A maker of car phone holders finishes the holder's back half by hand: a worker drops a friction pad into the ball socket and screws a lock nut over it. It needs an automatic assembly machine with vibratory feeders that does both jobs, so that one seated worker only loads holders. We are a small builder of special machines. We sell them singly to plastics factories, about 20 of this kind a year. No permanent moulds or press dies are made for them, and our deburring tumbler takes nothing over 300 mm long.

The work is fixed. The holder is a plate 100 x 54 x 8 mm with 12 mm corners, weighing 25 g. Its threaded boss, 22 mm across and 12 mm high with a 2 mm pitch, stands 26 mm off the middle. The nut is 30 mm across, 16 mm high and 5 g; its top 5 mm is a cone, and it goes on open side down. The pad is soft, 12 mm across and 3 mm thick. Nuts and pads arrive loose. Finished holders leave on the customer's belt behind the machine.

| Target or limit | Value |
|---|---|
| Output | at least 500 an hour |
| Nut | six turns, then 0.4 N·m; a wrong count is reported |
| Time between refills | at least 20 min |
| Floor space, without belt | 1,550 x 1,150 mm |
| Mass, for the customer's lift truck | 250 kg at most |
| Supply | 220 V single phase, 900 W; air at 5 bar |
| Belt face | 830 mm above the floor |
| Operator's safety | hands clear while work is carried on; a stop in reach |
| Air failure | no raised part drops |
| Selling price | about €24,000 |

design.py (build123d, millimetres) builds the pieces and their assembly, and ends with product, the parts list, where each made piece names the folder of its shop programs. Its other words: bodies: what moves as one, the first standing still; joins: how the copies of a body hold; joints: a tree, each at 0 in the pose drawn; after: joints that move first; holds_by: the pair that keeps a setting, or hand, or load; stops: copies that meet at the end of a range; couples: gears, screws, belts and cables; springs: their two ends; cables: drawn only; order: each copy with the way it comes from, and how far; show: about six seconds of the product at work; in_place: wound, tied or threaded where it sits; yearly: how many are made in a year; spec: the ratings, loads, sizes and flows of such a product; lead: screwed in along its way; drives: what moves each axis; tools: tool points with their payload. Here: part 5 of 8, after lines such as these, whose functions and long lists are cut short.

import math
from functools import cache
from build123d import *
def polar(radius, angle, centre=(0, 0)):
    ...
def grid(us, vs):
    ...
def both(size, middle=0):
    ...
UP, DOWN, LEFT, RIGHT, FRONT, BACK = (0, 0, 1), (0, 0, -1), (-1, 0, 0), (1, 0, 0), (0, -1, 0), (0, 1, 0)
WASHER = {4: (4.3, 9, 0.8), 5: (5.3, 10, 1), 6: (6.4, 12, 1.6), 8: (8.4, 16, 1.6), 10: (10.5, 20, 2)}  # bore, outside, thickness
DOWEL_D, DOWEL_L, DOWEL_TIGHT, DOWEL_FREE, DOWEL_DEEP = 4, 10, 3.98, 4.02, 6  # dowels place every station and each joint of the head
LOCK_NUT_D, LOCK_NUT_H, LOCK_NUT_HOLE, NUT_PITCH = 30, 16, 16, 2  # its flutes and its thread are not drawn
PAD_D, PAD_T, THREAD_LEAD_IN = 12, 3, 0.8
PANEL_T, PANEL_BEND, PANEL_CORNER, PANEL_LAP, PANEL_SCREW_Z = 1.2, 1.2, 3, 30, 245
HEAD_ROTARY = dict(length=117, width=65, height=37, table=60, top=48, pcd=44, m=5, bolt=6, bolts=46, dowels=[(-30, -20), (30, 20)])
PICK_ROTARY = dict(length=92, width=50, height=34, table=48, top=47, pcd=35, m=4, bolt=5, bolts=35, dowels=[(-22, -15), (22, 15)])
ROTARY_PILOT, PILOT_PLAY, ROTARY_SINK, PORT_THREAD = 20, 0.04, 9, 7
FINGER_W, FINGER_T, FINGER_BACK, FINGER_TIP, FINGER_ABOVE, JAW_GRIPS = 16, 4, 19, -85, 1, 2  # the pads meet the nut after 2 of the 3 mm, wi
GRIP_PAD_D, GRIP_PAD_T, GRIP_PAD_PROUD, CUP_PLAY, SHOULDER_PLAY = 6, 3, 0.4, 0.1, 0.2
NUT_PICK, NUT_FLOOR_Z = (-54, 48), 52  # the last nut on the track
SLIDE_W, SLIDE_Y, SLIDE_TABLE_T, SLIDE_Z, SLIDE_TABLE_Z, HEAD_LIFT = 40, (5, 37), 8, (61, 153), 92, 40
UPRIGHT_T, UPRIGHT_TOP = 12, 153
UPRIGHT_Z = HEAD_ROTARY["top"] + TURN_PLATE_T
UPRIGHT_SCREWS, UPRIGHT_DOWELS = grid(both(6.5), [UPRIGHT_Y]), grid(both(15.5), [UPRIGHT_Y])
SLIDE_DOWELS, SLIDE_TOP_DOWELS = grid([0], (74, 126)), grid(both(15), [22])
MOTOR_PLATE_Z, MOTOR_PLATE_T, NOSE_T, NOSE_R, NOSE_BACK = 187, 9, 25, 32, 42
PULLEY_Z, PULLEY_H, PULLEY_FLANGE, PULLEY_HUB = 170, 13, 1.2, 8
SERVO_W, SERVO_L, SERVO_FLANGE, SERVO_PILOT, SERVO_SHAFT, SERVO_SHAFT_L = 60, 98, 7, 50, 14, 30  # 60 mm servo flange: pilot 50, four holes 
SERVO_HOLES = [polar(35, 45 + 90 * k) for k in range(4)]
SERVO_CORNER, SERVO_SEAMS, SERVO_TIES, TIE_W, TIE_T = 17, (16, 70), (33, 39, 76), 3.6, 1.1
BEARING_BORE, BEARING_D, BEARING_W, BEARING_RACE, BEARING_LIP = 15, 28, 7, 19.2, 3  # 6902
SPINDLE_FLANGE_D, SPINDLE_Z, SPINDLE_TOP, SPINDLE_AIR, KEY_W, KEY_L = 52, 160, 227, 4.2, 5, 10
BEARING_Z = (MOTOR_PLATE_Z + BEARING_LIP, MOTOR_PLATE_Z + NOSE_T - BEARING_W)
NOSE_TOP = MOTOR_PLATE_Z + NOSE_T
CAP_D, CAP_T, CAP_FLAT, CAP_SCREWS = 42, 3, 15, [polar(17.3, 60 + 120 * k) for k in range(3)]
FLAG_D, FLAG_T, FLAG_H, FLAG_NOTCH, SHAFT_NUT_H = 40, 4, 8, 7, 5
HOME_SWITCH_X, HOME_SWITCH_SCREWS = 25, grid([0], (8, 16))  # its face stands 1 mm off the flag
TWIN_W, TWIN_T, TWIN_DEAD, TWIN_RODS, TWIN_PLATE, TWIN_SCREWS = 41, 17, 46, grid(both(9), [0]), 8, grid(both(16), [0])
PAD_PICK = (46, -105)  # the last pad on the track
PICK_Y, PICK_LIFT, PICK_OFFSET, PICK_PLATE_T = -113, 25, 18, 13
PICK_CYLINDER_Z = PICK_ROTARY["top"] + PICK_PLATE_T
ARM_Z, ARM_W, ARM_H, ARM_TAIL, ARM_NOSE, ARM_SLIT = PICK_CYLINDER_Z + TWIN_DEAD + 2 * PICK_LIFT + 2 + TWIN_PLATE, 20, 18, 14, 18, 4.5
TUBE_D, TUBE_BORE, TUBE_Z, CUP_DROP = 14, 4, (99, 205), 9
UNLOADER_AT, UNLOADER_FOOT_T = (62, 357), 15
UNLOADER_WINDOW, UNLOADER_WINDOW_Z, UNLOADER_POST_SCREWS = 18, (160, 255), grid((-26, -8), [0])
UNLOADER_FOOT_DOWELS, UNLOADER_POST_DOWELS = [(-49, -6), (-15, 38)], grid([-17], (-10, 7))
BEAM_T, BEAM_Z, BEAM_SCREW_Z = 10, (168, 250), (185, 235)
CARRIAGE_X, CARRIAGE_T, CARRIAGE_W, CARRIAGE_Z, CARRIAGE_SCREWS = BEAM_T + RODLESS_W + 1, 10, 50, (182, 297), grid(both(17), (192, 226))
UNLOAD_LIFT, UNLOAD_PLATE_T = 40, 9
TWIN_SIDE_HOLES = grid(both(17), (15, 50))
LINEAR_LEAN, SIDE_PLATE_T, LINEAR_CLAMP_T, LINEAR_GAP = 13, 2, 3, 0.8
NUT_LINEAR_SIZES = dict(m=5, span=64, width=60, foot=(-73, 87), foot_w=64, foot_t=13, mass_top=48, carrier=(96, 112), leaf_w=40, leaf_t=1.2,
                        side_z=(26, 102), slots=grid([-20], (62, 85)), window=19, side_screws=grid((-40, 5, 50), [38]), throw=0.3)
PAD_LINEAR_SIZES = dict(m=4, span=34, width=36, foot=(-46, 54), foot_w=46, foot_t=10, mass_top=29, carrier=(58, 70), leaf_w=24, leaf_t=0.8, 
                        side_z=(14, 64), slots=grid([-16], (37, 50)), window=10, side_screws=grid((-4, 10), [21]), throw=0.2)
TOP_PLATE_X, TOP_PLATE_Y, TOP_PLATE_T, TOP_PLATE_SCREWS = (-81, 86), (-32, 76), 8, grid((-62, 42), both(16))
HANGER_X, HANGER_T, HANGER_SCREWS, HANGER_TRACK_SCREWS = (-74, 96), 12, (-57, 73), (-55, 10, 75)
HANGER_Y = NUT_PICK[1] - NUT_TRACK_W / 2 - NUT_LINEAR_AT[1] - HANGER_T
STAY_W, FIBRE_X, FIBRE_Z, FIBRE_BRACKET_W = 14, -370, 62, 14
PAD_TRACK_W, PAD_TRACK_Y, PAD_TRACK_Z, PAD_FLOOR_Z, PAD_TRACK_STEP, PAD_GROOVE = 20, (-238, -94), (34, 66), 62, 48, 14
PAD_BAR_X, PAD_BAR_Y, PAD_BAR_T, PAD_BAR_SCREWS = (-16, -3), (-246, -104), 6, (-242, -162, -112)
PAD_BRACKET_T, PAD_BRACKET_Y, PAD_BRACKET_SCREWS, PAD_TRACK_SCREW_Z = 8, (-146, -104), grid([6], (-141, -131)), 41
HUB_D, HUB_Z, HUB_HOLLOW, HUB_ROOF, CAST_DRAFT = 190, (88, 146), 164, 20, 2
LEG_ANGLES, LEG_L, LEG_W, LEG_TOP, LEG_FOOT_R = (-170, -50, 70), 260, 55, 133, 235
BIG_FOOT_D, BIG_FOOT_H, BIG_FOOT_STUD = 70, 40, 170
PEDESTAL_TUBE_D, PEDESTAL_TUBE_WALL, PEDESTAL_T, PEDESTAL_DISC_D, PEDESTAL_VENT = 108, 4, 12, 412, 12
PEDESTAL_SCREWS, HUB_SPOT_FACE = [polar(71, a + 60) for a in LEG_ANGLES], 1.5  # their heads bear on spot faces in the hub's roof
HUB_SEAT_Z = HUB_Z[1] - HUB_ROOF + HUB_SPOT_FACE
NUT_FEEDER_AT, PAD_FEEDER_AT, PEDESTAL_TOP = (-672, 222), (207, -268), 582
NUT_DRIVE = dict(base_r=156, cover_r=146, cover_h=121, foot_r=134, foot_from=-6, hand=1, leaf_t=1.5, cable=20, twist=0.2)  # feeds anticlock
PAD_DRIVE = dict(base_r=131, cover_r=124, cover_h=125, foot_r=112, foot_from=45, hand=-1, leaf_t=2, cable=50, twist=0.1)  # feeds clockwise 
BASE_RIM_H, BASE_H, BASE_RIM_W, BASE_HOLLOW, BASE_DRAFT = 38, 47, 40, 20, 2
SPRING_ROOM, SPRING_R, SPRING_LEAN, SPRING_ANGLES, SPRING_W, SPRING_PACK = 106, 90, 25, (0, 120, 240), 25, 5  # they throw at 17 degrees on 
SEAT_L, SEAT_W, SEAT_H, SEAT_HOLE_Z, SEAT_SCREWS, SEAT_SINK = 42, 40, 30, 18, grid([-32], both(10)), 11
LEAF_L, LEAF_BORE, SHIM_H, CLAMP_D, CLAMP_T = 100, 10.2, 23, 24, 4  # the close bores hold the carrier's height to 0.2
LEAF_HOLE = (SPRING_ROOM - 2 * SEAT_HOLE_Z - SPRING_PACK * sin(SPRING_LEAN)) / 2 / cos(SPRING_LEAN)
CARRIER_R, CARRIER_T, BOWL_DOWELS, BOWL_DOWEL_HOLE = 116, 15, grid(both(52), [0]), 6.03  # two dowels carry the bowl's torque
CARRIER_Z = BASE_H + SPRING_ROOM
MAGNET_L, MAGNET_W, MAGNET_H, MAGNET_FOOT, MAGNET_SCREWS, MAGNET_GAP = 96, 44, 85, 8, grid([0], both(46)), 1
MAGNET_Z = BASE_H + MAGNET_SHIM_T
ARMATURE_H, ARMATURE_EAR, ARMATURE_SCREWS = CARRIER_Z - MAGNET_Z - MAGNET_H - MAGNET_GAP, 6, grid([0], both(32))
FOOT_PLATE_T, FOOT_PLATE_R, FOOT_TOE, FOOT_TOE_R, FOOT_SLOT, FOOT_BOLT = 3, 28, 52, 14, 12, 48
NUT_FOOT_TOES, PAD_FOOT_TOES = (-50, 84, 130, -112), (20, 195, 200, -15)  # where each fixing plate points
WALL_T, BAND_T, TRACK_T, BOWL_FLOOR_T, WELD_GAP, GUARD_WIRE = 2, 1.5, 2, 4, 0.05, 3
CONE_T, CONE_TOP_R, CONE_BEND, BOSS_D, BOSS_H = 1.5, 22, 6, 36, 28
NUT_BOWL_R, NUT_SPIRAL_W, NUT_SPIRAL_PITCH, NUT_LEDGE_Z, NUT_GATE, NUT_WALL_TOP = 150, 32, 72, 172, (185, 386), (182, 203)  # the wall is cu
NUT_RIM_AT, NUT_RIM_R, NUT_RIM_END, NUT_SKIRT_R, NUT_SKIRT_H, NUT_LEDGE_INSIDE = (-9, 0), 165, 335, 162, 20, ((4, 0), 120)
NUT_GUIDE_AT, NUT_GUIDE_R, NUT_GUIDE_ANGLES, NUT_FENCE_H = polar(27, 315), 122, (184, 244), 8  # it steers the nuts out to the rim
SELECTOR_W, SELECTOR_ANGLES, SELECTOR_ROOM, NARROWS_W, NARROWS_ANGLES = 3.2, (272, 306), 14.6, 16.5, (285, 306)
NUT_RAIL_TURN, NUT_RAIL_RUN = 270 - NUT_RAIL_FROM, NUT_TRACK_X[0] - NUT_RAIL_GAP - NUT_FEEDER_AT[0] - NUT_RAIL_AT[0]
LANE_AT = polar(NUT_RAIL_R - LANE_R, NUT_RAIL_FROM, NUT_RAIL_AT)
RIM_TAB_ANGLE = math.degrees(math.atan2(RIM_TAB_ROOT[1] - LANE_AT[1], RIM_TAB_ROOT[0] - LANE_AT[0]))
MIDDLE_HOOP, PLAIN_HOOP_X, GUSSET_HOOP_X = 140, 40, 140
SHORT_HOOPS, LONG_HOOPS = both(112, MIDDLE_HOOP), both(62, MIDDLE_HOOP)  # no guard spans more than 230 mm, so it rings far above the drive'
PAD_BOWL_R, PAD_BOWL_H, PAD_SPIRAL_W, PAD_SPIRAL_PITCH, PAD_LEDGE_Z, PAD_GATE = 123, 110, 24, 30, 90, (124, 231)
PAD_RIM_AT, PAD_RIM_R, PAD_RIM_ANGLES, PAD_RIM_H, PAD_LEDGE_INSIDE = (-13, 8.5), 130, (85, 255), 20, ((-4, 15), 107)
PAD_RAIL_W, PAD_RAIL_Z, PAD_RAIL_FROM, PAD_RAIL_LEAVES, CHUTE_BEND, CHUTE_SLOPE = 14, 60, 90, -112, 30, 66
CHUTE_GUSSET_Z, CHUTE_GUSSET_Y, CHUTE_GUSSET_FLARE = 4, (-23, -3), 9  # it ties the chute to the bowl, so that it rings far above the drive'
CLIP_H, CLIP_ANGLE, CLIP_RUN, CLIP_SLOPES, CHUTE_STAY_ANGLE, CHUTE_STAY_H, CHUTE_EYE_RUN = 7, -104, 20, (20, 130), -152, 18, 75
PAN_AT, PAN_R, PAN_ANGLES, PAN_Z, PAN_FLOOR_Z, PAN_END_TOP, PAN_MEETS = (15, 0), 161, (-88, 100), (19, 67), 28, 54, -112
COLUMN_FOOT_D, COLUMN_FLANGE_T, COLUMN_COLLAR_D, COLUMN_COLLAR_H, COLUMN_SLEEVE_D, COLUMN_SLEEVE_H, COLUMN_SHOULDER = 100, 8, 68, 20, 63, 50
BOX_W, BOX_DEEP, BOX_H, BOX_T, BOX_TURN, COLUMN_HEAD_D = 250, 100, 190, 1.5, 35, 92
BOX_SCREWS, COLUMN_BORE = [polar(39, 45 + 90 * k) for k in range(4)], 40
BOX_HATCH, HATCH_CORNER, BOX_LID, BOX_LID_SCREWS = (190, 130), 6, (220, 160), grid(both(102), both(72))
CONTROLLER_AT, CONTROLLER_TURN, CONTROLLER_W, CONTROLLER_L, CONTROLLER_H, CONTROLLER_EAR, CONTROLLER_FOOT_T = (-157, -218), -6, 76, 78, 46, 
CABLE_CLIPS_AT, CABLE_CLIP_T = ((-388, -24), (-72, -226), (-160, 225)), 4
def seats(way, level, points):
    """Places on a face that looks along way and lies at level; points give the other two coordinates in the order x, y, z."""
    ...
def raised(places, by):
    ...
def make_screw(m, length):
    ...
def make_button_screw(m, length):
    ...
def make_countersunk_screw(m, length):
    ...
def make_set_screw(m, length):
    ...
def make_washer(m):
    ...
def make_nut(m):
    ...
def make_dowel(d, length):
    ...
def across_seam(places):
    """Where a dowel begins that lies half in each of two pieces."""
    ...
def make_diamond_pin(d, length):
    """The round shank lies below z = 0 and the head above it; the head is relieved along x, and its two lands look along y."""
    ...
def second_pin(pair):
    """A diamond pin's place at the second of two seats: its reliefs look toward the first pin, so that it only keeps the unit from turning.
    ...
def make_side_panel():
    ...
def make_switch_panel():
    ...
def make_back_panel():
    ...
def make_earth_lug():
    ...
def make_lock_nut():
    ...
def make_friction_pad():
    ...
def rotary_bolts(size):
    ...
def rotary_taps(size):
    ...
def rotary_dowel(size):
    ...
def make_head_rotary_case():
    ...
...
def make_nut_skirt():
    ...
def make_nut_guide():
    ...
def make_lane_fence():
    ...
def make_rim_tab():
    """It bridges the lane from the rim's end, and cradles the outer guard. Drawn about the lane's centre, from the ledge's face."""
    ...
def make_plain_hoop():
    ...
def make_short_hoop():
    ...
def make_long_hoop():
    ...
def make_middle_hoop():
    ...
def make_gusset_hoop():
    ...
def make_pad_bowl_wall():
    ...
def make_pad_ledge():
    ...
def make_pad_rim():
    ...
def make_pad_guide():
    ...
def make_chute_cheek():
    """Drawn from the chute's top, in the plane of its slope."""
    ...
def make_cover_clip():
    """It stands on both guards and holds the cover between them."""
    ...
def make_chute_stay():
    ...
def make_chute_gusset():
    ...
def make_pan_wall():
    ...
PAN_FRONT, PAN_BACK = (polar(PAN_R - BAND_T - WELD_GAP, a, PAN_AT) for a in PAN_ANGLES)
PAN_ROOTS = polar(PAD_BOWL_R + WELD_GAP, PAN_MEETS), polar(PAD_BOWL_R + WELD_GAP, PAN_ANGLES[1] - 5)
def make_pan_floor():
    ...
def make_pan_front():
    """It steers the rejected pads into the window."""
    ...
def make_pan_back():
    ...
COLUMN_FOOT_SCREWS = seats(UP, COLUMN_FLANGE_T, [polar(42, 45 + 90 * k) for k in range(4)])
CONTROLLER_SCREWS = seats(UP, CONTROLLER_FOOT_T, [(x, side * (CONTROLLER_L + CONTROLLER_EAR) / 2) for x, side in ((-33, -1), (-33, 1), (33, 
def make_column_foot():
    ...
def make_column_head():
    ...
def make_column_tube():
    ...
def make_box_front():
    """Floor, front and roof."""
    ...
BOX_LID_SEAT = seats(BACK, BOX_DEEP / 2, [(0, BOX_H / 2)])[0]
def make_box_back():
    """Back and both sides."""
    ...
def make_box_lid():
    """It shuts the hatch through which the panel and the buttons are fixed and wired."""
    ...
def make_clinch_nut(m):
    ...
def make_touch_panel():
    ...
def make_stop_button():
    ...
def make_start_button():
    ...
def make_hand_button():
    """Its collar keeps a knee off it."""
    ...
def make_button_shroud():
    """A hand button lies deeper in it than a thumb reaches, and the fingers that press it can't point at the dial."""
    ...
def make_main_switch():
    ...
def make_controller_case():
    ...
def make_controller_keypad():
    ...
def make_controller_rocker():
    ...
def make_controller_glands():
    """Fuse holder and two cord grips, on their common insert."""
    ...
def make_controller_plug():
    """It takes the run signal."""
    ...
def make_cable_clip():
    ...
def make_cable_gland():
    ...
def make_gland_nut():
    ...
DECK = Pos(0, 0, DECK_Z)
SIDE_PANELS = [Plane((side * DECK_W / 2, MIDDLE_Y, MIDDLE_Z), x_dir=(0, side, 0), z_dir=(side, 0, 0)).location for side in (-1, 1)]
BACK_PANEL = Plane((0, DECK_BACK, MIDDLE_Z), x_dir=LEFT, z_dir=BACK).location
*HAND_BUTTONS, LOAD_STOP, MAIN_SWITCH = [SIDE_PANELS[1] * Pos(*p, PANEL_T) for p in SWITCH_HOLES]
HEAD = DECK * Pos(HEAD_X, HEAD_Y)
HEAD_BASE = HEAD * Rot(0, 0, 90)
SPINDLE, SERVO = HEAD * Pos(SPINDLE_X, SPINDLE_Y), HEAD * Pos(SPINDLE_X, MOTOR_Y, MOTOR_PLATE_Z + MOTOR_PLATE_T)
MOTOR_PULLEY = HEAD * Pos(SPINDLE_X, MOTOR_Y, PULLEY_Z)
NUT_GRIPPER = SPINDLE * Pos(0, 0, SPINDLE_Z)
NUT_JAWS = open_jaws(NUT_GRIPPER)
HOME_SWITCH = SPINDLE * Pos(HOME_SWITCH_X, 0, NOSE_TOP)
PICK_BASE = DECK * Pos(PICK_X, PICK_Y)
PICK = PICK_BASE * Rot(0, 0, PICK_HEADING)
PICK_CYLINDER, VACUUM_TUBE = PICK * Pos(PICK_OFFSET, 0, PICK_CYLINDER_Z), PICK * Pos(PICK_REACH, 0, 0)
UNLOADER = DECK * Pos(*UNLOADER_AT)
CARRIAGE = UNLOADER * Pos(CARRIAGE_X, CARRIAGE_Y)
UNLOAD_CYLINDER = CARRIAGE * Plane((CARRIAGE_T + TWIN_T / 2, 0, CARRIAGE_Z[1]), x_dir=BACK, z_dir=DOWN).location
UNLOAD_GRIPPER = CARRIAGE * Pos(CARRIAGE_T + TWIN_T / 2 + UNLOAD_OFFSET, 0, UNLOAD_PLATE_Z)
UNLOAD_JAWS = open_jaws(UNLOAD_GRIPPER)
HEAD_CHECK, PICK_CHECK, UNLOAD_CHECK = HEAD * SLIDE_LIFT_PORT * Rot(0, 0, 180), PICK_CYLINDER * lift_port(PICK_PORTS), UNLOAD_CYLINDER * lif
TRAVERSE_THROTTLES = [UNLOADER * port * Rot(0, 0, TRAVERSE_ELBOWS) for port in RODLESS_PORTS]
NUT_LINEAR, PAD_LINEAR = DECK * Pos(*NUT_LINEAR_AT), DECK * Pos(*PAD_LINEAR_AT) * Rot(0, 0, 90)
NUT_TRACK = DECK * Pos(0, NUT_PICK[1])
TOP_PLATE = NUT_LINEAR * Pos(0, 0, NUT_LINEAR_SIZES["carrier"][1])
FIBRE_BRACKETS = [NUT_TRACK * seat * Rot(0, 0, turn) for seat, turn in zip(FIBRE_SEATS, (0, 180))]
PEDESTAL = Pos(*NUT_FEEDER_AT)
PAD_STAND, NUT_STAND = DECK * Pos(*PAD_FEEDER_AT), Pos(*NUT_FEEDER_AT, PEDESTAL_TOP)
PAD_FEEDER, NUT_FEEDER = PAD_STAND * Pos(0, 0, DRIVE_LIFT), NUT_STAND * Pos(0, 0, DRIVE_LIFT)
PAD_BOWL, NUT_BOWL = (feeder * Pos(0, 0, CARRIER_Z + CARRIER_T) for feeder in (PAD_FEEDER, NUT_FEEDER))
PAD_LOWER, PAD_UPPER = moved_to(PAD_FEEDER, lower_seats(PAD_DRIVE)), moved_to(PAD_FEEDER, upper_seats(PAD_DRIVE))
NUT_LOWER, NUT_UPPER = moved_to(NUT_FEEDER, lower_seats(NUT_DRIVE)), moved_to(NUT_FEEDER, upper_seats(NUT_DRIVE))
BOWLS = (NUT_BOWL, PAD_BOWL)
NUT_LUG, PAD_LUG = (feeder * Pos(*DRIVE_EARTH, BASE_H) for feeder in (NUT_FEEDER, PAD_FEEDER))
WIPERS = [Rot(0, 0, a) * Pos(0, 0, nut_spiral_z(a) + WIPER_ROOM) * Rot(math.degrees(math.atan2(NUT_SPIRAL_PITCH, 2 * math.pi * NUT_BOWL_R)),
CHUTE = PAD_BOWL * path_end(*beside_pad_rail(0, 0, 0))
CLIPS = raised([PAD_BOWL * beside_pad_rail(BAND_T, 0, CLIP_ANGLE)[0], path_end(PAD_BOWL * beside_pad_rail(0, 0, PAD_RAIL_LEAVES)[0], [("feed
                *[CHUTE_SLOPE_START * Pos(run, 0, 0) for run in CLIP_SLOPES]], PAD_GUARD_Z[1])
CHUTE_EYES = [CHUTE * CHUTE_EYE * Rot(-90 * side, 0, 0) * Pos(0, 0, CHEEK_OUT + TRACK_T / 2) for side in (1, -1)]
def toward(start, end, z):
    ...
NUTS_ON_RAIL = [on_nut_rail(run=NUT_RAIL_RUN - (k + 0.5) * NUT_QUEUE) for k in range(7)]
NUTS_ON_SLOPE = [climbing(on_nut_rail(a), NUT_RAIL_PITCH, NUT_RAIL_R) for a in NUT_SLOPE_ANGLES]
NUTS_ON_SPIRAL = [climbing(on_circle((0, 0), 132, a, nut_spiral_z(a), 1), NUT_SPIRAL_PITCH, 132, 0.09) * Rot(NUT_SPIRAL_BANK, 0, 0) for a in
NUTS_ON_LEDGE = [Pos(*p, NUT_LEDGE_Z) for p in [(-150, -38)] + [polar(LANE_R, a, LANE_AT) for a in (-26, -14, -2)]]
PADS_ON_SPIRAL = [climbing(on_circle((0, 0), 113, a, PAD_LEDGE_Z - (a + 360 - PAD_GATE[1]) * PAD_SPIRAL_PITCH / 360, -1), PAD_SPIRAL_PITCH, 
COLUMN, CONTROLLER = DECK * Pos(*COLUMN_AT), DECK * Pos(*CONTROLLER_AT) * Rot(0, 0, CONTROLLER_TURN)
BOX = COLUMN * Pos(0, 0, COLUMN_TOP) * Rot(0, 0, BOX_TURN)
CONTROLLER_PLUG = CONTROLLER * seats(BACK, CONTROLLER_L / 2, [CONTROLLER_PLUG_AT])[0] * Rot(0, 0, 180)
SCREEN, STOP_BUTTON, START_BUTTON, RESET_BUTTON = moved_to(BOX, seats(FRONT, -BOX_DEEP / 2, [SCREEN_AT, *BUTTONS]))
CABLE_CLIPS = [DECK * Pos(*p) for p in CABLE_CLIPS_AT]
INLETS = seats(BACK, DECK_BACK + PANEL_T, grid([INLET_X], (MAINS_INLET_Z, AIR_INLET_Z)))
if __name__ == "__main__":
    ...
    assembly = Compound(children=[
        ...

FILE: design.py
        NUT_LINEAR * make_nut_linear_armature(),  # Nut linear armature-1
        *[NUT_LINEAR * p * make_screw(5, 20) for p in seats(UP, NUT_LINEAR_SIZES["carrier"][1] - 5, armature_screws(NUT_LINEAR_SIZES))],  # Screw M5x20
        *[NUT_LINEAR * leaf_face(NUT_LINEAR_SIZES, side, 0) * make_nut_linear_leaf() for side in (-1, 1)],  # Nut linear leaf
        *[NUT_LINEAR * leaf_face(NUT_LINEAR_SIZES, side, 0) * Pos(0, 0, NUT_LINEAR_SIZES["leaf_t"]) * make_nut_linear_clamp() for side in (-1, 1)],  # Nut linear clamp
        *[NUT_LINEAR * p * make_screw(5, 12) for p in raised(leaf_screws(NUT_LINEAR_SIZES, 0), NUT_LINEAR_SIZES["leaf_t"] + LINEAR_CLAMP_T)],  # Screw M5x12
        *[NUT_LINEAR * leaf_face(NUT_LINEAR_SIZES, side, 1) * Pos(0, 0, NUT_LINEAR_SIZES["leaf_t"]) * make_nut_linear_clamp() for side in (-1, 1)],  # Nut linear clamp
        *[NUT_LINEAR * p * make_screw(5, 12) for p in raised(leaf_screws(NUT_LINEAR_SIZES, 1), NUT_LINEAR_SIZES["leaf_t"] + LINEAR_CLAMP_T)],  # Screw M5x12
        NUT_TRACK * make_nut_track(),  # Nut track-1
        NUT_LINEAR * make_track_hanger(),  # Track hanger-1
        *[NUT_LINEAR * p * make_screw(4, 16) for p in seats(FRONT, HANGER_Y + 5, grid(HANGER_TRACK_SCREWS, [TRACK_SCREW_Z]))],  # Screw M4x16
        NUT_TRACK * Pos(TRACK_STOP_X, 0, NUT_FLOOR_Z) * make_track_stop(),  # Track stop-1
        NUT_TRACK * Pos(TRACK_STOP_X, 0, NUT_FLOOR_Z + 8) * make_button_screw(5, 16),  # Button screw M5x16-1
        *[p * make_fibre_bracket() for p in FIBRE_BRACKETS],  # Fibre bracket
        *[p * make_screw(4, 10) for p in raised(FIBRE_BRACKETS, SIDE_PLATE_T)],  # Screw M4x10
        *[p * Pos(0, FIBRE_Z - TRACK_SCREW_Z, SIDE_PLATE_T) * make_fibre_head() for p in FIBRE_BRACKETS],  # Fibre head
        NUT_TRACK * NUT_EYE * make_reflex_fibre(),  # Reflex fibre-1

        TOP_PLATE * make_top_plate(),  # Top plate-1
        *[TOP_PLATE * p * make_washer(5) for p in seats(UP, TOP_PLATE_T, HANGER_TOP_SCREWS)],  # Washer M5
        *[TOP_PLATE * p * make_screw(5, 20) for p in seats(UP, TOP_PLATE_T + WASHER[5][2], HANGER_TOP_SCREWS)],  # Screw M5x20
        *[TOP_PLATE * p * make_washer(5) for p in seats(UP, TOP_PLATE_T, TOP_PLATE_SCREWS)],  # Washer M5
        *[TOP_PLATE * p * make_screw(5, 20) for p in seats(UP, TOP_PLATE_T + WASHER[5][2], TOP_PLATE_SCREWS)],  # Screw M5x20
        *[NUT_TRACK * Pos(x, 0, NUT_FLOOR_Z) * make_lock_nut() for x in [NUT_PICK[0] - k * (LOCK_NUT_D + 1) for k in (0, 1, 2, 3)] + [-370, -401]],  # Lock nut
        # Pad linear feeder
        PAD_LINEAR * make_pad_linear_foot(),  # Pad linear foot-1
        *[PAD_LINEAR * p * make_screw(4, 20) for p in linear_bolts(PAD_LINEAR_SIZES)],  # Screw M4x20
        PAD_LINEAR * make_pad_linear_mass(),  # Pad linear mass-1
        *[PAD_LINEAR * p * make_screw(4, 22) for p in seats(UP, PAD_LINEAR_SIZES["mass_top"] - 6, mass_screws(PAD_LINEAR_SIZES))],  # Screw M4x22
        PAD_LINEAR * make_pad_linear_magnet(),  # Pad linear magnet-1
        PAD_LINEAR * Pos(0, -PAD_LINEAR_SIZES["width"] / 2, 0) * Rot(90, 0, 0) * make_pad_linear_side(),  # Pad linear side-1
        PAD_LINEAR * Pos(0, PAD_LINEAR_SIZES["width"] / 2 + SIDE_PLATE_T, 0) * Rot(90, 0, 0) * make_pad_linear_side(),  # Pad linear side-2
        *[PAD_LINEAR * p * make_washer(4) for p in sides(PAD_LINEAR_SIZES, PAD_LINEAR_SIZES["slots"], SIDE_PLATE_T)],  # Washer M4
        *[PAD_LINEAR * p * make_screw(4, 10) for p in sides(PAD_LINEAR_SIZES, PAD_LINEAR_SIZES["slots"], SIDE_PLATE_T + WASHER[4][2])],  # Screw M4x10
        *[PAD_LINEAR * p * make_screw(4, 8) for p in sides(PAD_LINEAR_SIZES, PAD_LINEAR_SIZES["side_screws"], SIDE_PLATE_T)],  # Screw M4x8
        PAD_LINEAR * make_pad_linear_carrier(),  # Pad linear carrier-1
        PAD_LINEAR * make_pad_linear_armature(),  # Pad linear armature-1
        *[PAD_LINEAR * p * make_screw(4, 16) for p in seats(UP, PAD_LINEAR_SIZES["carrier"][1] - 4, armature_screws(PAD_LINEAR_SIZES))],  # Screw M4x16
        *[PAD_LINEAR * leaf_face(PAD_LINEAR_SIZES, side, 0) * make_pad_linear_leaf() for side in (-1, 1)],  # Pad linear leaf
        *[PAD_LINEAR * leaf_face(PAD_LINEAR_SIZES, side, 0) * Pos(0, 0, PAD_LINEAR_SIZES["leaf_t"]) * make_pad_linear_clamp() for side in (-1, 1)],  # Pad linear clamp
        *[PAD_LINEAR * p * make_screw(4, 10) for p in raised(leaf_screws(PAD_LINEAR_SIZES, 0), PAD_LINEAR_SIZES["leaf_t"] + LINEAR_CLAMP_T)],  # Screw M4x10
        *[PAD_LINEAR * leaf_face(PAD_LINEAR_SIZES, side, 1) * Pos(0, 0, PAD_LINEAR_SIZES["leaf_t"]) * make_pad_linear_clamp() for side in (-1, 1)],  # Pad linear clamp
        *[PAD_LINEAR * p * make_screw(4, 10) for p in raised(leaf_screws(PAD_LINEAR_SIZES, 1), PAD_LINEAR_SIZES["leaf_t"] + LINEAR_CLAMP_T)],  # Screw M4x10
        DECK * make_pad_track(),  # Pad track-1
        DECK * make_pad_rear_bracket(),  # Pad rear bracket-1
        *[DECK * p * make_screw(4, 20) for p in seats(RIGHT, PAD_TRACK_LEFT + PAD_TRACK_W - 8, PAD_TRACK_SIDE_SCREWS)],  # Screw M4x20
        DECK * make_pad_front_bracket(),  # Pad front bracket-1
        DECK * seats(FRONT, PAD_TRACK_Y[0] - PAD_BRACKET_T + 4, [(PAD_PICK[0], PAD_TRACK_SCREW_Z)])[0] * make_screw(5, 16),  # Screw M5x16-3
        DECK * Pos(0, 0, PAD_CARRIER_TOP) * make_pad_top_bar(),  # Pad top bar-1
        *[DECK * p * make_screw(4, 16) for p in seats(UP, PAD_CARRIER_TOP + PAD_BAR_T, PAD_BAR_HOLES) + seats(UP, PAD_CARRIER_TOP + PAD_BRACKET_T, PAD_BRACKET_SCREWS)],  # Screw M4x16
        *[DECK * Pos(PAD_PICK[0], PAD_PICK[1] - k * (PAD_D + 0.3), PAD_FLOOR_Z) * make_friction_pad() for k in range(4)],  # Friction pad
        # Screwing head
        HEAD_BASE * make_head_rotary_case(),  # Head rotary case-1
        HEAD * make_head_rotary_table(),  # Head rotary table-1
        *[HEAD_BASE * p * make_screw(6, 40) for p in raised(rotary_bolts(HEAD_ROTARY), -ROTARY_SINK)],  # Screw M6x40
        HEAD * Pos(0, 0, HEAD_ROTARY["top"]) * make_turn_plate(),  # Turn plate-1
        *[HEAD * p * make_dowel(DOWEL_D, DOWEL_L) for p in across_seam(seats(UP, HEAD_ROTARY["top"], rotary_dowel(HEAD_ROTARY)) + seats(UP, UPRIGHT_Z, UPRIGHT_DOWELS))],  # Dowel 4x10
        HEAD * make_head_upright(),  # Head upright-1
        HEAD * across_seam(seats(BACK, SLIDE_Y[1], SLIDE_DOWELS))[0] * make_dowel(DOWEL_D, DOWEL_L),  # Dowel 4x10-8
        HEAD * second_pin(seats(FRONT, SLIDE_Y[1], SLIDE_DOWELS)) * make_diamond_pin(DOWEL_D, DOWEL_L),  # Diamond pin 4x10-3
        HEAD * UPRIGHT_CLIP * make_cable_clip(),  # Cable clip-1
        HEAD * UPRIGHT_CLIP * Pos(0, 0, CABLE_CLIP_T) * make_screw(4, 12),  # Screw M4x12-1
        *[HEAD * p * make_screw(5, 16) for p in seats(DOWN, UPRIGHT_Z - 6, UPRIGHT_SCREWS)],  # Screw M5x16
        *[HEAD * p * make_screw(5, 12) for p in seats(UP, UPRIGHT_Z - 7, rotary_taps(HEAD_ROTARY))],  # Screw M5x12
        HEAD * make_slide_case(),  # Slide case-1
        HEAD * make_slide_table(),  # Slide table-1
        *[HEAD * p * make_screw(5, 16) for p in raised(SLIDE_BACK_TAPS, UPRIGHT_T - 6)],  # Screw M5x16
        HEAD_CHECK * make_check_valve(),  # Check valve-1
        HEAD * Pos(0, 0, MOTOR_PLATE_Z) * make_motor_plate(),  # Motor plate-1
        HEAD * across_seam(seats(UP, MOTOR_PLATE_Z, SLIDE_TOP_DOWELS))[0] * make_dowel(DOWEL_D, DOWEL_L),  # Dowel 4x10-9
        HEAD * second_pin(seats(DOWN, MOTOR_PLATE_Z, SLIDE_TOP_DOWELS)) * make_diamond_pin(DOWEL_D, DOWEL_L),  # Diamond pin 4x10-4
        SPINDLE * Pos(0, 0, BEARING_Z[0]) * make_bearing_outer_ring(),  # Bearing outer ring-1
        SPINDLE * Pos(0, 0, BEARING_Z[0]) * make_bearing_inner_ring(),  # Bearing inner ring-1
        SPINDLE * Pos(0, 0, BEARING_Z[0] + BEARING_W) * make_outer_spacer(),  # Outer spacer-1
        SPINDLE * Pos(0, 0, BEARING_Z[0] + BEARING_W) * make_inner_spacer(),  # Inner spacer-1
        SPINDLE * Pos(0, 0, BEARING_Z[1]) * make_bearing_outer_ring(),  # Bearing outer ring-2
        SPINDLE * Pos(0, 0, BEARING_Z[1]) * make_bearing_inner_ring(),  # Bearing inner ring-2
        SPINDLE * Pos(0, 0, NOSE_TOP) * make_bearing_cap(),  # Bearing cap-1
        *[SPINDLE * p * make_countersunk_screw(3, 10) for p in seats(UP, NOSE_TOP + CAP_T, CAP_SCREWS)],  # Countersunk screw M3x10
        NUT_GRIPPER * make_gripper_case(),  # Gripper case-1
        *[jaw * make_gripper_jaw() for jaw in NUT_JAWS],  # Gripper jaw
        *[jaw * make_finger() for jaw in NUT_JAWS],  # Finger
        *[jaw * GRIP_PAD_SEAT[0] * Pos(0, 0, GRIP_PAD_PROUD) * make_grip_pad() for jaw in NUT_JAWS],  # Grip pad
        *[jaw * p * make_screw(3, 8) for p in raised(JAW_TAPS, FINGER_T) for jaw in NUT_JAWS],  # Screw M3x8
        NUT_GRIPPER * Pos(0, 0, -2.6) * make_port_seal(),  # Port seal-1
        NUT_GRIPPER * make_spindle(),  # Spindle-1
        *[NUT_GRIPPER * p * make_screw(4, 12) for p in raised(GRIPPER_TAPS, PULLEY_Z - SPINDLE_Z - 5)],  # Screw M4x12
        NUT_GRIPPER * seats(RIGHT, BEARING_BORE / 2 - 3, [(0, KEY_Z)])[0] * make_spindle_key(),  # Spindle key-1
        SPINDLE * Pos(0, 0, PULLEY_Z) * make_spindle_pulley(),  # Spindle pulley-1
        SPINDLE * Pos(0, 0, PULLEY_Z + PULLEY_H) * make_pulley_spacer(),  # Pulley spacer-1
        SPINDLE * Pos(0, 0, NOSE_TOP) * make_home_flag(),  # Home flag-1
        SPINDLE * Pos(0, 0, NOSE_TOP + FLAG_H) * make_shaft_nut(),  # Shaft nut-1
        SPINDLE * Pos(0, 0, SPINDLE_TOP) * make_rotary_fitting(),  # Rotary fitting-1
        HOME_SWITCH * make_home_switch(),  # Home switch-1
        *[HOME_SWITCH * p * make_screw(3, 14) for p in seats(UP, FLAG_H, HOME_SWITCH_SCREWS)],  # Screw M3x14
        SERVO * make_servo_case(),  # Servo case-1
        SERVO * make_servo_shaft(),  # Servo shaft-1
        MOTOR_PULLEY * make_motor_pulley(),  # Motor pulley-1
        MOTOR_PULLEY * seats(BACK, SERVO_SHAFT / 2 + 5, [(0, PULLEY_H + PULLEY_HUB / 2)])[0] * make_set_screw(4, 5),  # Set screw M4x5-1
        *[SERVO * p * make_screw(5, 22) for p in seats(UP, SERVO_FLANGE, SERVO_HOLES)],  # Screw M5x22
        *[SERVO * p * make_nut(5) for p in seats(DOWN, -MOTOR_PLATE_T, SERVO_HOLES)],  # Nut M5
        SPINDLE * Pos(0, 0, PULLEY_Z + PULLEY_H / 2) * make_timing_belt(),  # Timing belt-1
        *[SERVO * Pos(0, 0, z) * make_servo_tie() for z in SERVO_TIES],  # Servo tie
        *[HEAD * p * make_screw(5, 16) for p in raised(SLIDE_TOP_TAPS, MOTOR_PLATE_T)],  # Screw M5x16
        # Pick arm
        PICK_BASE * make_pick_rotary_case(),  # Pick rotary case-1
        PICK * make_pick_rotary_table(),  # Pick rotary table-1
        *[PICK_BASE * p * make_screw(5, 35) for p in raised(rotary_bolts(PICK_ROTARY), -ROTARY_SINK)],  # Screw M5x35
        PICK * Pos(0, 0, PICK_ROTARY["top"]) * make_pick_plate(),  # Pick plate-1
        PICK * across_seam(seats(UP, PICK_ROTARY["top"], rotary_dowel(PICK_ROTARY)))[0] * make_dowel(DOWEL_D, DOWEL_L),  # Dowel 4x10-10
        PICK_CYLINDER * make_pick_cylinder_case(),  # Pick cylinder case-1
        PICK_CYLINDER * Pos(0, 0, PICK_LIFT) * make_pick_cylinder_rods(),  # Pick cylinder rods-1
        *[PICK_CYLINDER * p * make_screw(4, 12) for p in raised(TWIN_END_TAPS, PICK_PLATE_T - 8)],  # Screw M4x12
        PICK_CHECK * make_check_valve(),  # Check valve-2
        *[PICK * p * make_screw(4, 12) for p in seats(UP, PICK_CYLINDER_Z - 8, rotary_taps(PICK_ROTARY))],  # Screw M4x12
        PICK * Pos(0, 0, ARM_Z) * make_pick_arm(),  # Pick arm-1
        *[PICK * p * make_screw(4, 20) for p in seats(UP, ARM_Z + ARM_H - 5, PICK_CYLINDER_SCREWS)],  # Screw M4x20
        VACUUM_TUBE * Pos(0, 0, TUBE_Z[0]) * make_vacuum_tube(),  # Vacuum tube-1
        VACUUM_TUBE * Pos(0, 0, TUBE_Z[0]) * make_suction_cup(),  # Suction cup-1
        VACUUM_TUBE * Pos(0, 0, TUBE_Z[1]) * make_air_fitting(),  # Air fitting-1
        PICK * Pos(0, 0, ARM_Z) * ARM_CLAMP[0] * Pos(0, 0, -3) * make_screw(4, 16),  # Screw M4x16-11
        # Unloader
        UNLOADER * make_unloader_post(),  # Unloader post-1
        UNLOADER * make_unloader_foot(),  # Unloader foot-1
        *[UNLOADER * p * make_dowel(DOWEL_D, DOWEL_L) for p in across_seam(seats(UP, UNLOADER_FOOT_T, UNLOADER_POST_DOWELS))],  # Dowel 4x10
        *[UNLOADER * p * make_screw(6, 20) for p in seats(DOWN, 7, UNLOADER_POST_SCREWS)],  # Screw M6x20
        UNLOADER * make_unloader_beam(),  # Unloader beam-1
        *[UNLOADER * p * make_screw(6, 16) for p in seats(LEFT, -WINDOW_WALL, grid([0], BEAM_SCREW_Z))],  # Screw M6x16
        UNLOADER * make_rodless_frame(),  # Rodless frame-1
        UNLOADER * make_rodless_slider(),  # Rodless slider-1
        *[UNLOADER * p * make_screw(5, 16) for p in raised(RODLESS_TAPS, BEAM_T - 5)],  # Screw M5x16
        *[place * make_air_throttle() for place in TRAVERSE_THROTTLES],  # Air throttle
        CARRIAGE * make_carriage_plate(),  # Carriage plate-1
        *[UNLOADER * p * make_screw(5, 12) for p in raised(SLIDER_TAPS, CARRIAGE_T - 6)],  # Screw M5x12
        UNLOAD_CYLINDER * make_unload_cylinder_case(),  # Unload cylinder case-1
        UNLOAD_CYLINDER * make_unload_cylinder_rods(),  # Unload cylinder rods-1
        *[UNLOAD_CYLINDER * p * make_screw(3, 25) for p in seats(BACK, TWIN_T / 2, TWIN_SIDE_HOLES)],  # Screw M3x25
        UNLOAD_CHECK * make_check_valve(),  # Check valve-3
        UNLOAD_GRIPPER * make_gripper_case(),  # Gripper case-2
        *[jaw * make_gripper_jaw() for jaw in UNLOAD_JAWS],  # Gripper jaw
        *[jaw * make_finger() for jaw in UNLOAD_JAWS],  # Finger
        *[jaw * GRIP_PAD_SEAT[0] * Pos(0, 0, GRIP_PAD_PROUD) * make_grip_pad() for jaw in UNLOAD_JAWS],  # Grip pad
        *[jaw * p * make_screw(3, 8) for p in raised(JAW_TAPS, FINGER_T) for jaw in UNLOAD_JAWS],  # Screw M3x8
        UNLOAD_GRIPPER * Pos(0, 0, -2.6) * make_port_seal(),  # Port seal-2
        UNLOAD_GRIPPER * make_gripper_plate(),  # Gripper plate-1
        *[UNLOAD_GRIPPER * p * make_screw(4, 12) for p in raised(GRIPPER_TAPS, UNLOAD_PLATE_T - 4.5)],  # Screw M4x12
        UNLOAD_GRIPPER * Pos(0, 0, UNLOAD_PLATE_T) * make_air_fitting(),  # Air fitting-2
        *[UNLOAD_GRIPPER * p * make_screw(4, 12) for p in raised(UNLOAD_PLATE_SCREWS, -4.5)],  # Screw M4x12
        *[UNLOADER * p * make_screw(6, 20) for p in raised(UNLOADER_FOOT_SCREWS, -5)],  # Screw M6x20
        # Pedestal
        PEDESTAL * make_tripod(),  # Tripod-1
        *[PEDESTAL * Pos(*polar(LEG_FOOT_R, a), BIG_FOOT_H) * make_pedestal_foot() for a in LEG_ANGLES],  # Pedestal foot
        *[PEDESTAL * Pos(*polar(LEG_FOOT_R, a), LEG_TOP) * make_nut(12) for a in LEG_ANGLES],  # Nut M12
        PEDESTAL * Pos(0, 0, HUB_Z[1] + PEDESTAL_T) * make_pedestal_tube(),  # Pedestal tube-1
        PEDESTAL * Pos(0, 0, HUB_Z[1]) * make_pedestal_flange(),  # Pedestal flange-1
        PEDESTAL * Pos(0, 0, PEDESTAL_TOP - PEDESTAL_T) * make_pedestal_disc(),  # Pedestal disc-1
        *[PEDESTAL * p * make_screw(8, 30) for p in seats(DOWN, HUB_SEAT_Z, PEDESTAL_SCREWS)],  # Screw M8x30
        # Nut bowl drive
        *[NUT_STAND * foot * make_foot_cup() for foot in drive_feet(NUT_DRIVE)],  # Foot cup
        *[NUT_STAND * plate * make_foot_plate() for plate in foot_plates(NUT_DRIVE, NUT_FOOT_TOES)],  # Foot plate
        NUT_FEEDER * make_nut_drive_base(),  # Nut drive base-1
        *[NUT_FEEDER * foot * make_rubber_mount() for foot in drive_feet(NUT_DRIVE)],  # Rubber mount
        *[NUT_STAND * foot * Rot(180, 0, 0) * make_countersunk_screw(6, 12) for foot in drive_feet(NUT_DRIVE)],  # Countersunk screw M6x12
        *[seat * make_spring_seat() for seat in NUT_LOWER],  # Spring seat
        *[p * make_screw(8, 30) for p in raised(seat_screws(NUT_LOWER), SEAT_H - SEAT_SINK)],  # Screw M8x30
        *[NUT_FEEDER * p * make_magnet_shim() for p in magnet_shims()],  # Magnet shim
        NUT_FEEDER * Pos(0, 0, MAGNET_Z) * make_bowl_magnet(),  # Bowl magnet-1
        *[NUT_FEEDER * p * make_screw(8, 20) for p in seats(UP, MAGNET_Z + MAGNET_FOOT, MAGNET_SCREWS)],  # Screw M8x20
        NUT_LUG * make_earth_lug(),  # Earth lug-3
        NUT_LUG * Pos(0, 0, 1) * make_washer(4),  # Toothed washer-3
        NUT_LUG * Pos(0, 0, 1 + WASHER[4][2]) * make_button_screw(4, 8),  # Button screw M4x8-3
        NUT_BOWL * Pos(0, 0, -CARRIER_T) * make_bowl_carrier(),  # Bowl carrier-1
        *[NUT_BOWL * p * make_dowel(6, 16) for p in seats(UP, -11, BOWL_DOWELS)],  # Dowel 6x16
        *[seat * make_spring_seat() for seat in NUT_UPPER],  # Spring seat
        *[p * make_screw(8, 30) for p in raised(seat_screws(NUT_UPPER), SEAT_H - SEAT_SINK)],  # Screw M8x30
        NUT_FEEDER * Pos(0, 0, CARRIER_Z) * make_bowl_armature(),  # Bowl armature-1
        *[NUT_FEEDER * p * make_screw(8, 20) for p in seats(DOWN, CARRIER_Z - ARMATURE_EAR, ARMATURE_SCREWS)],  # Screw M8x20
        *[p * Pos(-LEAF_HOLE, 0, 0) * make_nut_bowl_leaf() for p in spring_faces(NUT_LOWER)],  # Nut bowl leaf
        *[p * make_thick_shim() for p in spring_faces(NUT_LOWER, NUT_DRIVE["leaf_t"])],  # Thick shim
        *[p * Pos(-LEAF_HOLE, 0, 0) * make_nut_bowl_leaf() for p in spring_faces(NUT_UPPER)],  # Nut bowl leaf
        *[p * make_thick_shim() for p in spring_faces(NUT_UPPER, NUT_DRIVE["leaf_t"])],  # Thick shim
        *[p * make_leaf_clamp() for p in spring_faces(NUT_LOWER, SPRING_PACK)],  # Leaf clamp
        *[p * make_screw(10, 25) for p in spring_faces(NUT_LOWER, SPRING_PACK + CLAMP_T)],  # Screw M10x25
        *[p * make_leaf_clamp() for p in spring_faces(NUT_UPPER, SPRING_PACK)],  # Leaf clamp
        *[p * make_screw(10, 25) for p in spring_faces(NUT_UPPER, SPRING_PACK + CLAMP_T)],  # Screw M10x25
        NUT_FEEDER * Pos(0, 0, BASE_RIM_H) * make_nut_drive_cover(),  # Nut drive cover-1
        *[NUT_FEEDER * p * make_washer(4) for p in cover_screws(NUT_DRIVE)],  # Toothed washer
        *[NUT_FEEDER * p * make_button_screw(4, 8) for p in raised(cover_screws(NUT_DRIVE), WASHER[4][2])],  # Button screw M4x8
        NUT_FEEDER * cable_entry(NUT_DRIVE) * make_cover_grommet(),  # Cover grommet-1
        *[NUT_STAND * p * make_washer(8) for p in raised(foot_bolts(NUT_DRIVE, NUT_FOOT_TOES), FOOT_PLATE_T)],  # Washer M8
        *[NUT_STAND * p * make_screw(8, 16) for p in raised(foot_bolts(NUT_DRIVE, NUT_FOOT_TOES), FOOT_PLATE_T + WASHER[8][2])],  # Screw M8x16
        # Pad bowl drive
        *[PAD_STAND * foot * make_foot_cup() for foot in drive_feet(PAD_DRIVE)],  # Foot cup
        *[PAD_STAND * plate * make_foot_plate() for plate in foot_plates(PAD_DRIVE, PAD_FOOT_TOES)],  # Foot plate
        PAD_FEEDER * make_pad_drive_base(),  # Pad drive base-1
        *[PAD_FEEDER * foot * make_rubber_mount() for foot in drive_feet(PAD_DRIVE)],  # Rubber mount
        *[PAD_STAND * foot * Rot(180, 0, 0) * make_countersunk_screw(6, 12) for foot in drive_feet(PAD_DRIVE)],  # Countersunk screw M6x12
        *[seat * make_spring_seat() for seat in PAD_LOWER],  # Spring seat
        *[p * make_screw(8, 30) for p in raised(seat_screws(PAD_LOWER), SEAT_H - SEAT_SINK)],  # Screw M8x30
        *[PAD_FEEDER * p * make_magnet_shim() for p in magnet_shims()],  # Magnet shim
        PAD_FEEDER * Pos(0, 0, MAGNET_Z) * make_bowl_magnet(),  # Bowl magnet-2
        *[PAD_FEEDER * p * make_screw(8, 20) for p in seats(UP, MAGNET_Z + MAGNET_FOOT, MAGNET_SCREWS)],  # Screw M8x20
        PAD_LUG * make_earth_lug(),  # Earth lug-4
        PAD_LUG * Pos(0, 0, 1) * make_washer(4),  # Toothed washer-6
        PAD_LUG * Pos(0, 0, 1 + WASHER[4][2]) * make_button_screw(4, 8),  # Button screw M4x8-6

        PAD_BOWL * Rot(180, 0, 0) * make_bowl_carrier(),  # Bowl carrier-2
        *[PAD_BOWL * p * make_dowel(6, 16) for p in seats(UP, -11, BOWL_DOWELS)],  # Dowel 6x16
        *[seat * make_spring_seat() for seat in PAD_UPPER],  # Spring seat
        *[p * make_screw(8, 30) for p in raised(seat_screws(PAD_UPPER), SEAT_H - SEAT_SINK)],  # Screw M8x30
        PAD_FEEDER * Pos(0, 0, CARRIER_Z) * make_bowl_armature(),  # Bowl armature-2
        *[PAD_FEEDER * p * make_screw(8, 20) for p in seats(DOWN, CARRIER_Z - ARMATURE_EAR, ARMATURE_SCREWS)],  # Screw M8x20
        *[p * Pos(-LEAF_HOLE, 0, 0) * make_pad_bowl_leaf() for p in spring_faces(PAD_LOWER)],  # Pad bowl leaf
        *[p * make_thin_shim() for p in spring_faces(PAD_LOWER, PAD_DRIVE["leaf_t"])],  # Thin shim
        *[p * Pos(-LEAF_HOLE, 0, 0) * make_pad_bowl_leaf() for p in spring_faces(PAD_UPPER)],  # Pad bowl leaf
        *[p * make_thin_shim() for p in spring_faces(PAD_UPPER, PAD_DRIVE["leaf_t"])],  # Thin shim
        *[p * make_leaf_clamp() for p in spring_faces(PAD_LOWER, SPRING_PACK)],  # Leaf clamp
        *[p * make_screw(10, 25) for p in spring_faces(PAD_LOWER, SPRING_PACK + CLAMP_T)],  # Screw M10x25
        *[p * make_leaf_clamp() for p in spring_faces(PAD_UPPER, SPRING_PACK)],  # Leaf clamp
        *[p * make_screw(10, 25) for p in spring_faces(PAD_UPPER, SPRING_PACK + CLAMP_T)],  # Screw M10x25
        PAD_FEEDER * Pos(0, 0, BASE_RIM_H) * make_pad_drive_cover(),  # Pad drive cover-1
        *[PAD_FEEDER * p * make_washer(4) for p in cover_screws(PAD_DRIVE)],  # Toothed washer
        *[PAD_FEEDER * p * make_button_screw(4, 8) for p in raised(cover_screws(PAD_DRIVE), WASHER[4][2])],  # Button screw M4x8
        PAD_FEEDER * cable_entry(PAD_DRIVE) * make_cover_grommet(),  # Cover grommet-2
        *[PAD_STAND * p * make_washer(8) for p in raised(foot_bolts(PAD_DRIVE, PAD_FOOT_TOES), FOOT_PLATE_T)],  # Washer M8
        *[PAD_STAND * p * make_screw(8, 16) for p in raised(foot_bolts(PAD_DRIVE, PAD_FOOT_TOES), FOOT_PLATE_T + WASHER[8][2])],  # Screw M8x16
        # Nut bowl
        NUT_BOWL * make_nut_rail(),  # Nut rail-1
        NUT_BOWL * make_inner_nut_guard(),  # Inner nut guard-1
        NUT_BOWL * make_outer_nut_guard(),  # Outer nut guard-1
        NUT_BOWL * make_top_nut_guard(),  # Top nut guard-1
        *[NUT_BOWL * place * make_plain_hoop() for place in (on_nut_rail(run=PLAIN_HOOP_X), on_nut_rail(run=NUT_RAIL_RUN - 3))],  # Plain hoop
        *[NUT_BOWL * on_nut_rail(a) * make_short_hoop() for a in SHORT_HOOPS],  # Short hoop
        *[NUT_BOWL * on_nut_rail(a) * make_long_hoop() for a in LONG_HOOPS],  # Long hoop
        NUT_BOWL * on_nut_rail(MIDDLE_HOOP) * make_middle_hoop(),  # Middle hoop-1
        NUT_BOWL * on_nut_rail(run=GUSSET_HOOP_X) * make_gusset_hoop(),  # Gusset hoop-1
        NUT_BOWL * make_nut_bowl_wall(),  # Nut bowl wall-1
        NUT_BOWL * make_nut_bowl_floor(),  # Nut bowl floor-1
        NUT_BOWL * Pos(0, 0, BOWL_FLOOR_T) * make_bowl_boss(),  # Bowl boss-1
        NUT_BOWL * Pos(0, 0, BOWL_FLOOR_T + BOSS_H) * Rot(180, 0, 0) * make_nut_bowl_cone(),  # Nut bowl cone-1
        NUT_BOWL * make_nut_spiral(),  # Nut spiral-1
        *[NUT_BOWL * place * make_nut_wiper() for place in WIPERS],  # Nut wiper
        NUT_BOWL * Pos(0, 0, NUT_LEDGE_Z - TRACK_T) * make_nut_ledge(),  # Nut ledge-1
        NUT_BOWL * Pos(*NUT_RIM_AT, NUT_LEDGE_Z - TRACK_T - NUT_SKIRT_H) * make_nut_skirt(),  # Nut skirt-1
        NUT_BOWL * Pos(*NUT_RIM_AT, NUT_LEDGE_Z - TRACK_T) * make_nut_rim(),  # Nut rim-1
        NUT_BOWL * Pos(*NUT_RIM_AT, NUT_LEDGE_Z + SELECTOR_ROOM) * make_nut_selector(),  # Nut selector-1
        NUT_BOWL * Pos(*NUT_GUIDE_AT, NUT_LEDGE_Z) * make_nut_guide(),  # Nut guide-1
        NUT_BOWL * Pos(*LANE_AT, NUT_LEDGE_Z) * make_lane_fence(),  # Lane fence-1
        NUT_BOWL * Pos(*LANE_AT, NUT_LEDGE_Z) * Rot(0, 0, RIM_TAB_ANGLE) * make_rim_tab(),  # Rim tab-1
        *[NUT_BOWL * place * make_lock_nut() for place in NUTS_ON_RAIL[::-1]],  # Lock nut
        *[NUT_BOWL * place * make_lock_nut() for place in NUTS_ON_SLOPE],  # Lock nut
        *[NUT_BOWL * place * make_lock_nut() for place in NUTS_ON_SPIRAL],  # Lock nut
        *[NUT_BOWL * place * make_lock_nut() for place in NUTS_ON_LEDGE],  # Lock nut
        # Pad bowl
        PAD_BOWL * make_pad_rail(),  # Pad rail-1
        PAD_BOWL * make_ramp_guard(),  # Ramp guard-1
        PAD_BOWL * make_outer_pad_guard(),  # Outer pad guard-1
        PAD_BOWL * make_inner_pad_guard(),  # Inner pad guard-1
        *[CHUTE * Pos(0, y, 0) * make_chute_cheek() for y in both(CHEEK_OUT)],  # Chute cheek
        PAD_BOWL * make_pad_cover(),  # Pad cover-1
        *[place * make_cover_clip() for place in CLIPS],  # Cover clip
        PAD_BOWL * make_pad_bowl_wall(),  # Pad bowl wall-1
        PAD_BOWL * make_pad_bowl_floor(),  # Pad bowl floor-1
        PAD_BOWL * Pos(0, 0, BOWL_FLOOR_T) * make_bowl_boss(),  # Bowl boss-2
        PAD_BOWL * Pos(0, 0, BOWL_FLOOR_T + BOSS_H) * Rot(180, 0, 0) * make_bowl_cone(),  # Bowl cone-1
        PAD_BOWL * make_pad_spiral(),  # Pad spiral-1
        PAD_BOWL * Pos(0, 0, PAN_FLOOR_Z - TRACK_T) * make_pan_floor(),  # Pan floor-1
        PAD_BOWL * Pos(*PAN_AT, PAN_Z[0]) * make_pan_wall(),  # Pan wall-1
        PAD_BOWL * toward(PAN_FRONT, PAN_ROOTS[0], PAN_Z[0]) * make_pan_front(),  # Pan front-1
        PAD_BOWL * toward(PAN_ROOTS[1], PAN_BACK, PAN_Z[0]) * Pos(0.1, 0, 0) * make_pan_back(),  # Pan back-1
        PAD_BOWL * Rot(0, 0, CHUTE_STAY_ANGLE) * Pos(PAD_BOWL_R + 0.02, 0, PAD_RAIL_Z - TRACK_T) * make_chute_stay(),  # Chute stay-1
        PAD_BOWL * Pos(0, 0, CHUTE_GUSSET_Z) * make_chute_gusset(),  # Chute gusset-1
        PAD_BOWL * Pos(0, 0, PAD_LEDGE_Z - TRACK_T) * make_pad_ledge(),  # Pad ledge-1
        PAD_BOWL * Pos(*PAD_RIM_AT, PAD_LEDGE_Z - TRACK_T) * make_pad_rim(),  # Pad rim-1
        PAD_BOWL * Pos(*PAD_LEDGE_INSIDE[0], PAD_LEDGE_Z) * make_pad_guide(),  # Pad guide-1
        *[place * make_fibre_head() for place in CHUTE_EYES],  # Fibre head
        *[PAD_BOWL * place * make_friction_pad() for place in PADS_ON_SPIRAL],  # Friction pad
        *[bowl * Pos(0, 0, BOWL_FLOOR_T + BOSS_H + CONE_T) * make_washer(10) for bowl in BOWLS],  # Washer M10
        *[bowl * Pos(0, 0, BOWL_FLOOR_T + BOSS_H + CONE_T + WASHER[10][2]) * make_screw(10, 50) for bowl in BOWLS],  # Screw M10x50
        # Operator's column
        COLUMN * Pos(0, 0, COLUMN_SHOULDER) * make_column_tube(),  # Column tube-1
        COLUMN * make_column_foot(),  # Column foot-1
        BOX * Rot(180, 0, 0) * make_column_head(),  # Column head-1
        *[COLUMN * p * make_washer(6) for p in COLUMN_FOOT_SCREWS],  # Washer M6
        *[COLUMN * p * make_screw(6, 20) for p in raised(COLUMN_FOOT_SCREWS, WASHER[6][2])],  # Screw M6x20
        BOX * make_box_front(),  # Box front-1
        *[BOX * p * make_clinch_nut(5) for p in seats(UP, BOX_T, BOX_SCREWS)],  # Clinch nut M5
        BOX * make_box_back(),  # Box back-1
        *[BOX * BOX_LID_SEAT * p * make_clinch_nut(4) for p in seats(DOWN, -BOX_T, BOX_LID_SCREWS)],  # Clinch nut M4
        STOP_BUTTON * make_stop_button(),  # Stop button-1
        START_BUTTON * make_start_button(),  # Start button-1
        RESET_BUTTON * make_start_button(),  # Reset button-1
        SCREEN * make_touch_panel(),  # Touch panel-1
        BOX * BOX_LID_SEAT * make_box_lid(),  # Box lid-1
        *[BOX * BOX_LID_SEAT * p * make_button_screw(4, 6) for p in seats(UP, BOX_T, BOX_LID_SCREWS)],  # Button screw M4x6
        *[BOX * p * make_screw(5, 12) for p in seats(DOWN, -COLUMN_SHOULDER, BOX_SCREWS)],  # Screw M5x12
        # Feeder controller and cable clips
        CONTROLLER * make_controller_case(),  # Controller case-1
        CONTROLLER * Pos(0, 0, CONTROLLER_H) * make_controller_keypad(),  # Controller keypad-1
        CONTROLLER * seats(FRONT, -CONTROLLER_L / 2, [(-20, 27)])[0] * make_controller_rocker(),  # Controller rocker-1
        CONTROLLER * make_controller_glands(),  # Controller glands-1
        CONTROLLER_PLUG * make_controller_plug(),  # Controller plug-1
        *[CONTROLLER * p * make_button_screw(4, 10) for p in CONTROLLER_SCREWS],  # Button screw M4x10
        *[place * make_cable_clip() for place in CABLE_CLIPS],  # Cable clip
        *[p * make_screw(4, 12) for p in raised(CABLE_CLIPS, CABLE_CLIP_T)],  # Screw M4x12
        # Panels and door
        BACK_PANEL * make_back_panel(),  # Back panel-1
        *[p * make_cable_gland() for p in INLETS],  # Cable gland
        *[p * make_gland_nut() for p in raised(INLETS, -PANEL_T)],  # Gland nut
        SIDE_PANELS[0] * make_side_panel(),  # Side panel-1
        SIDE_PANELS[1] * make_switch_panel(),  # Switch panel-1
        *[place * make_button_shroud() for place in HAND_BUTTONS],  # Button shroud
        *[place * make_hand_button() for place in HAND_BUTTONS],  # Hand button
        LOAD_STOP * make_stop_button(),  # Stop button-2
        MAIN_SWITCH * make_main_switch(),  # Main switch-1
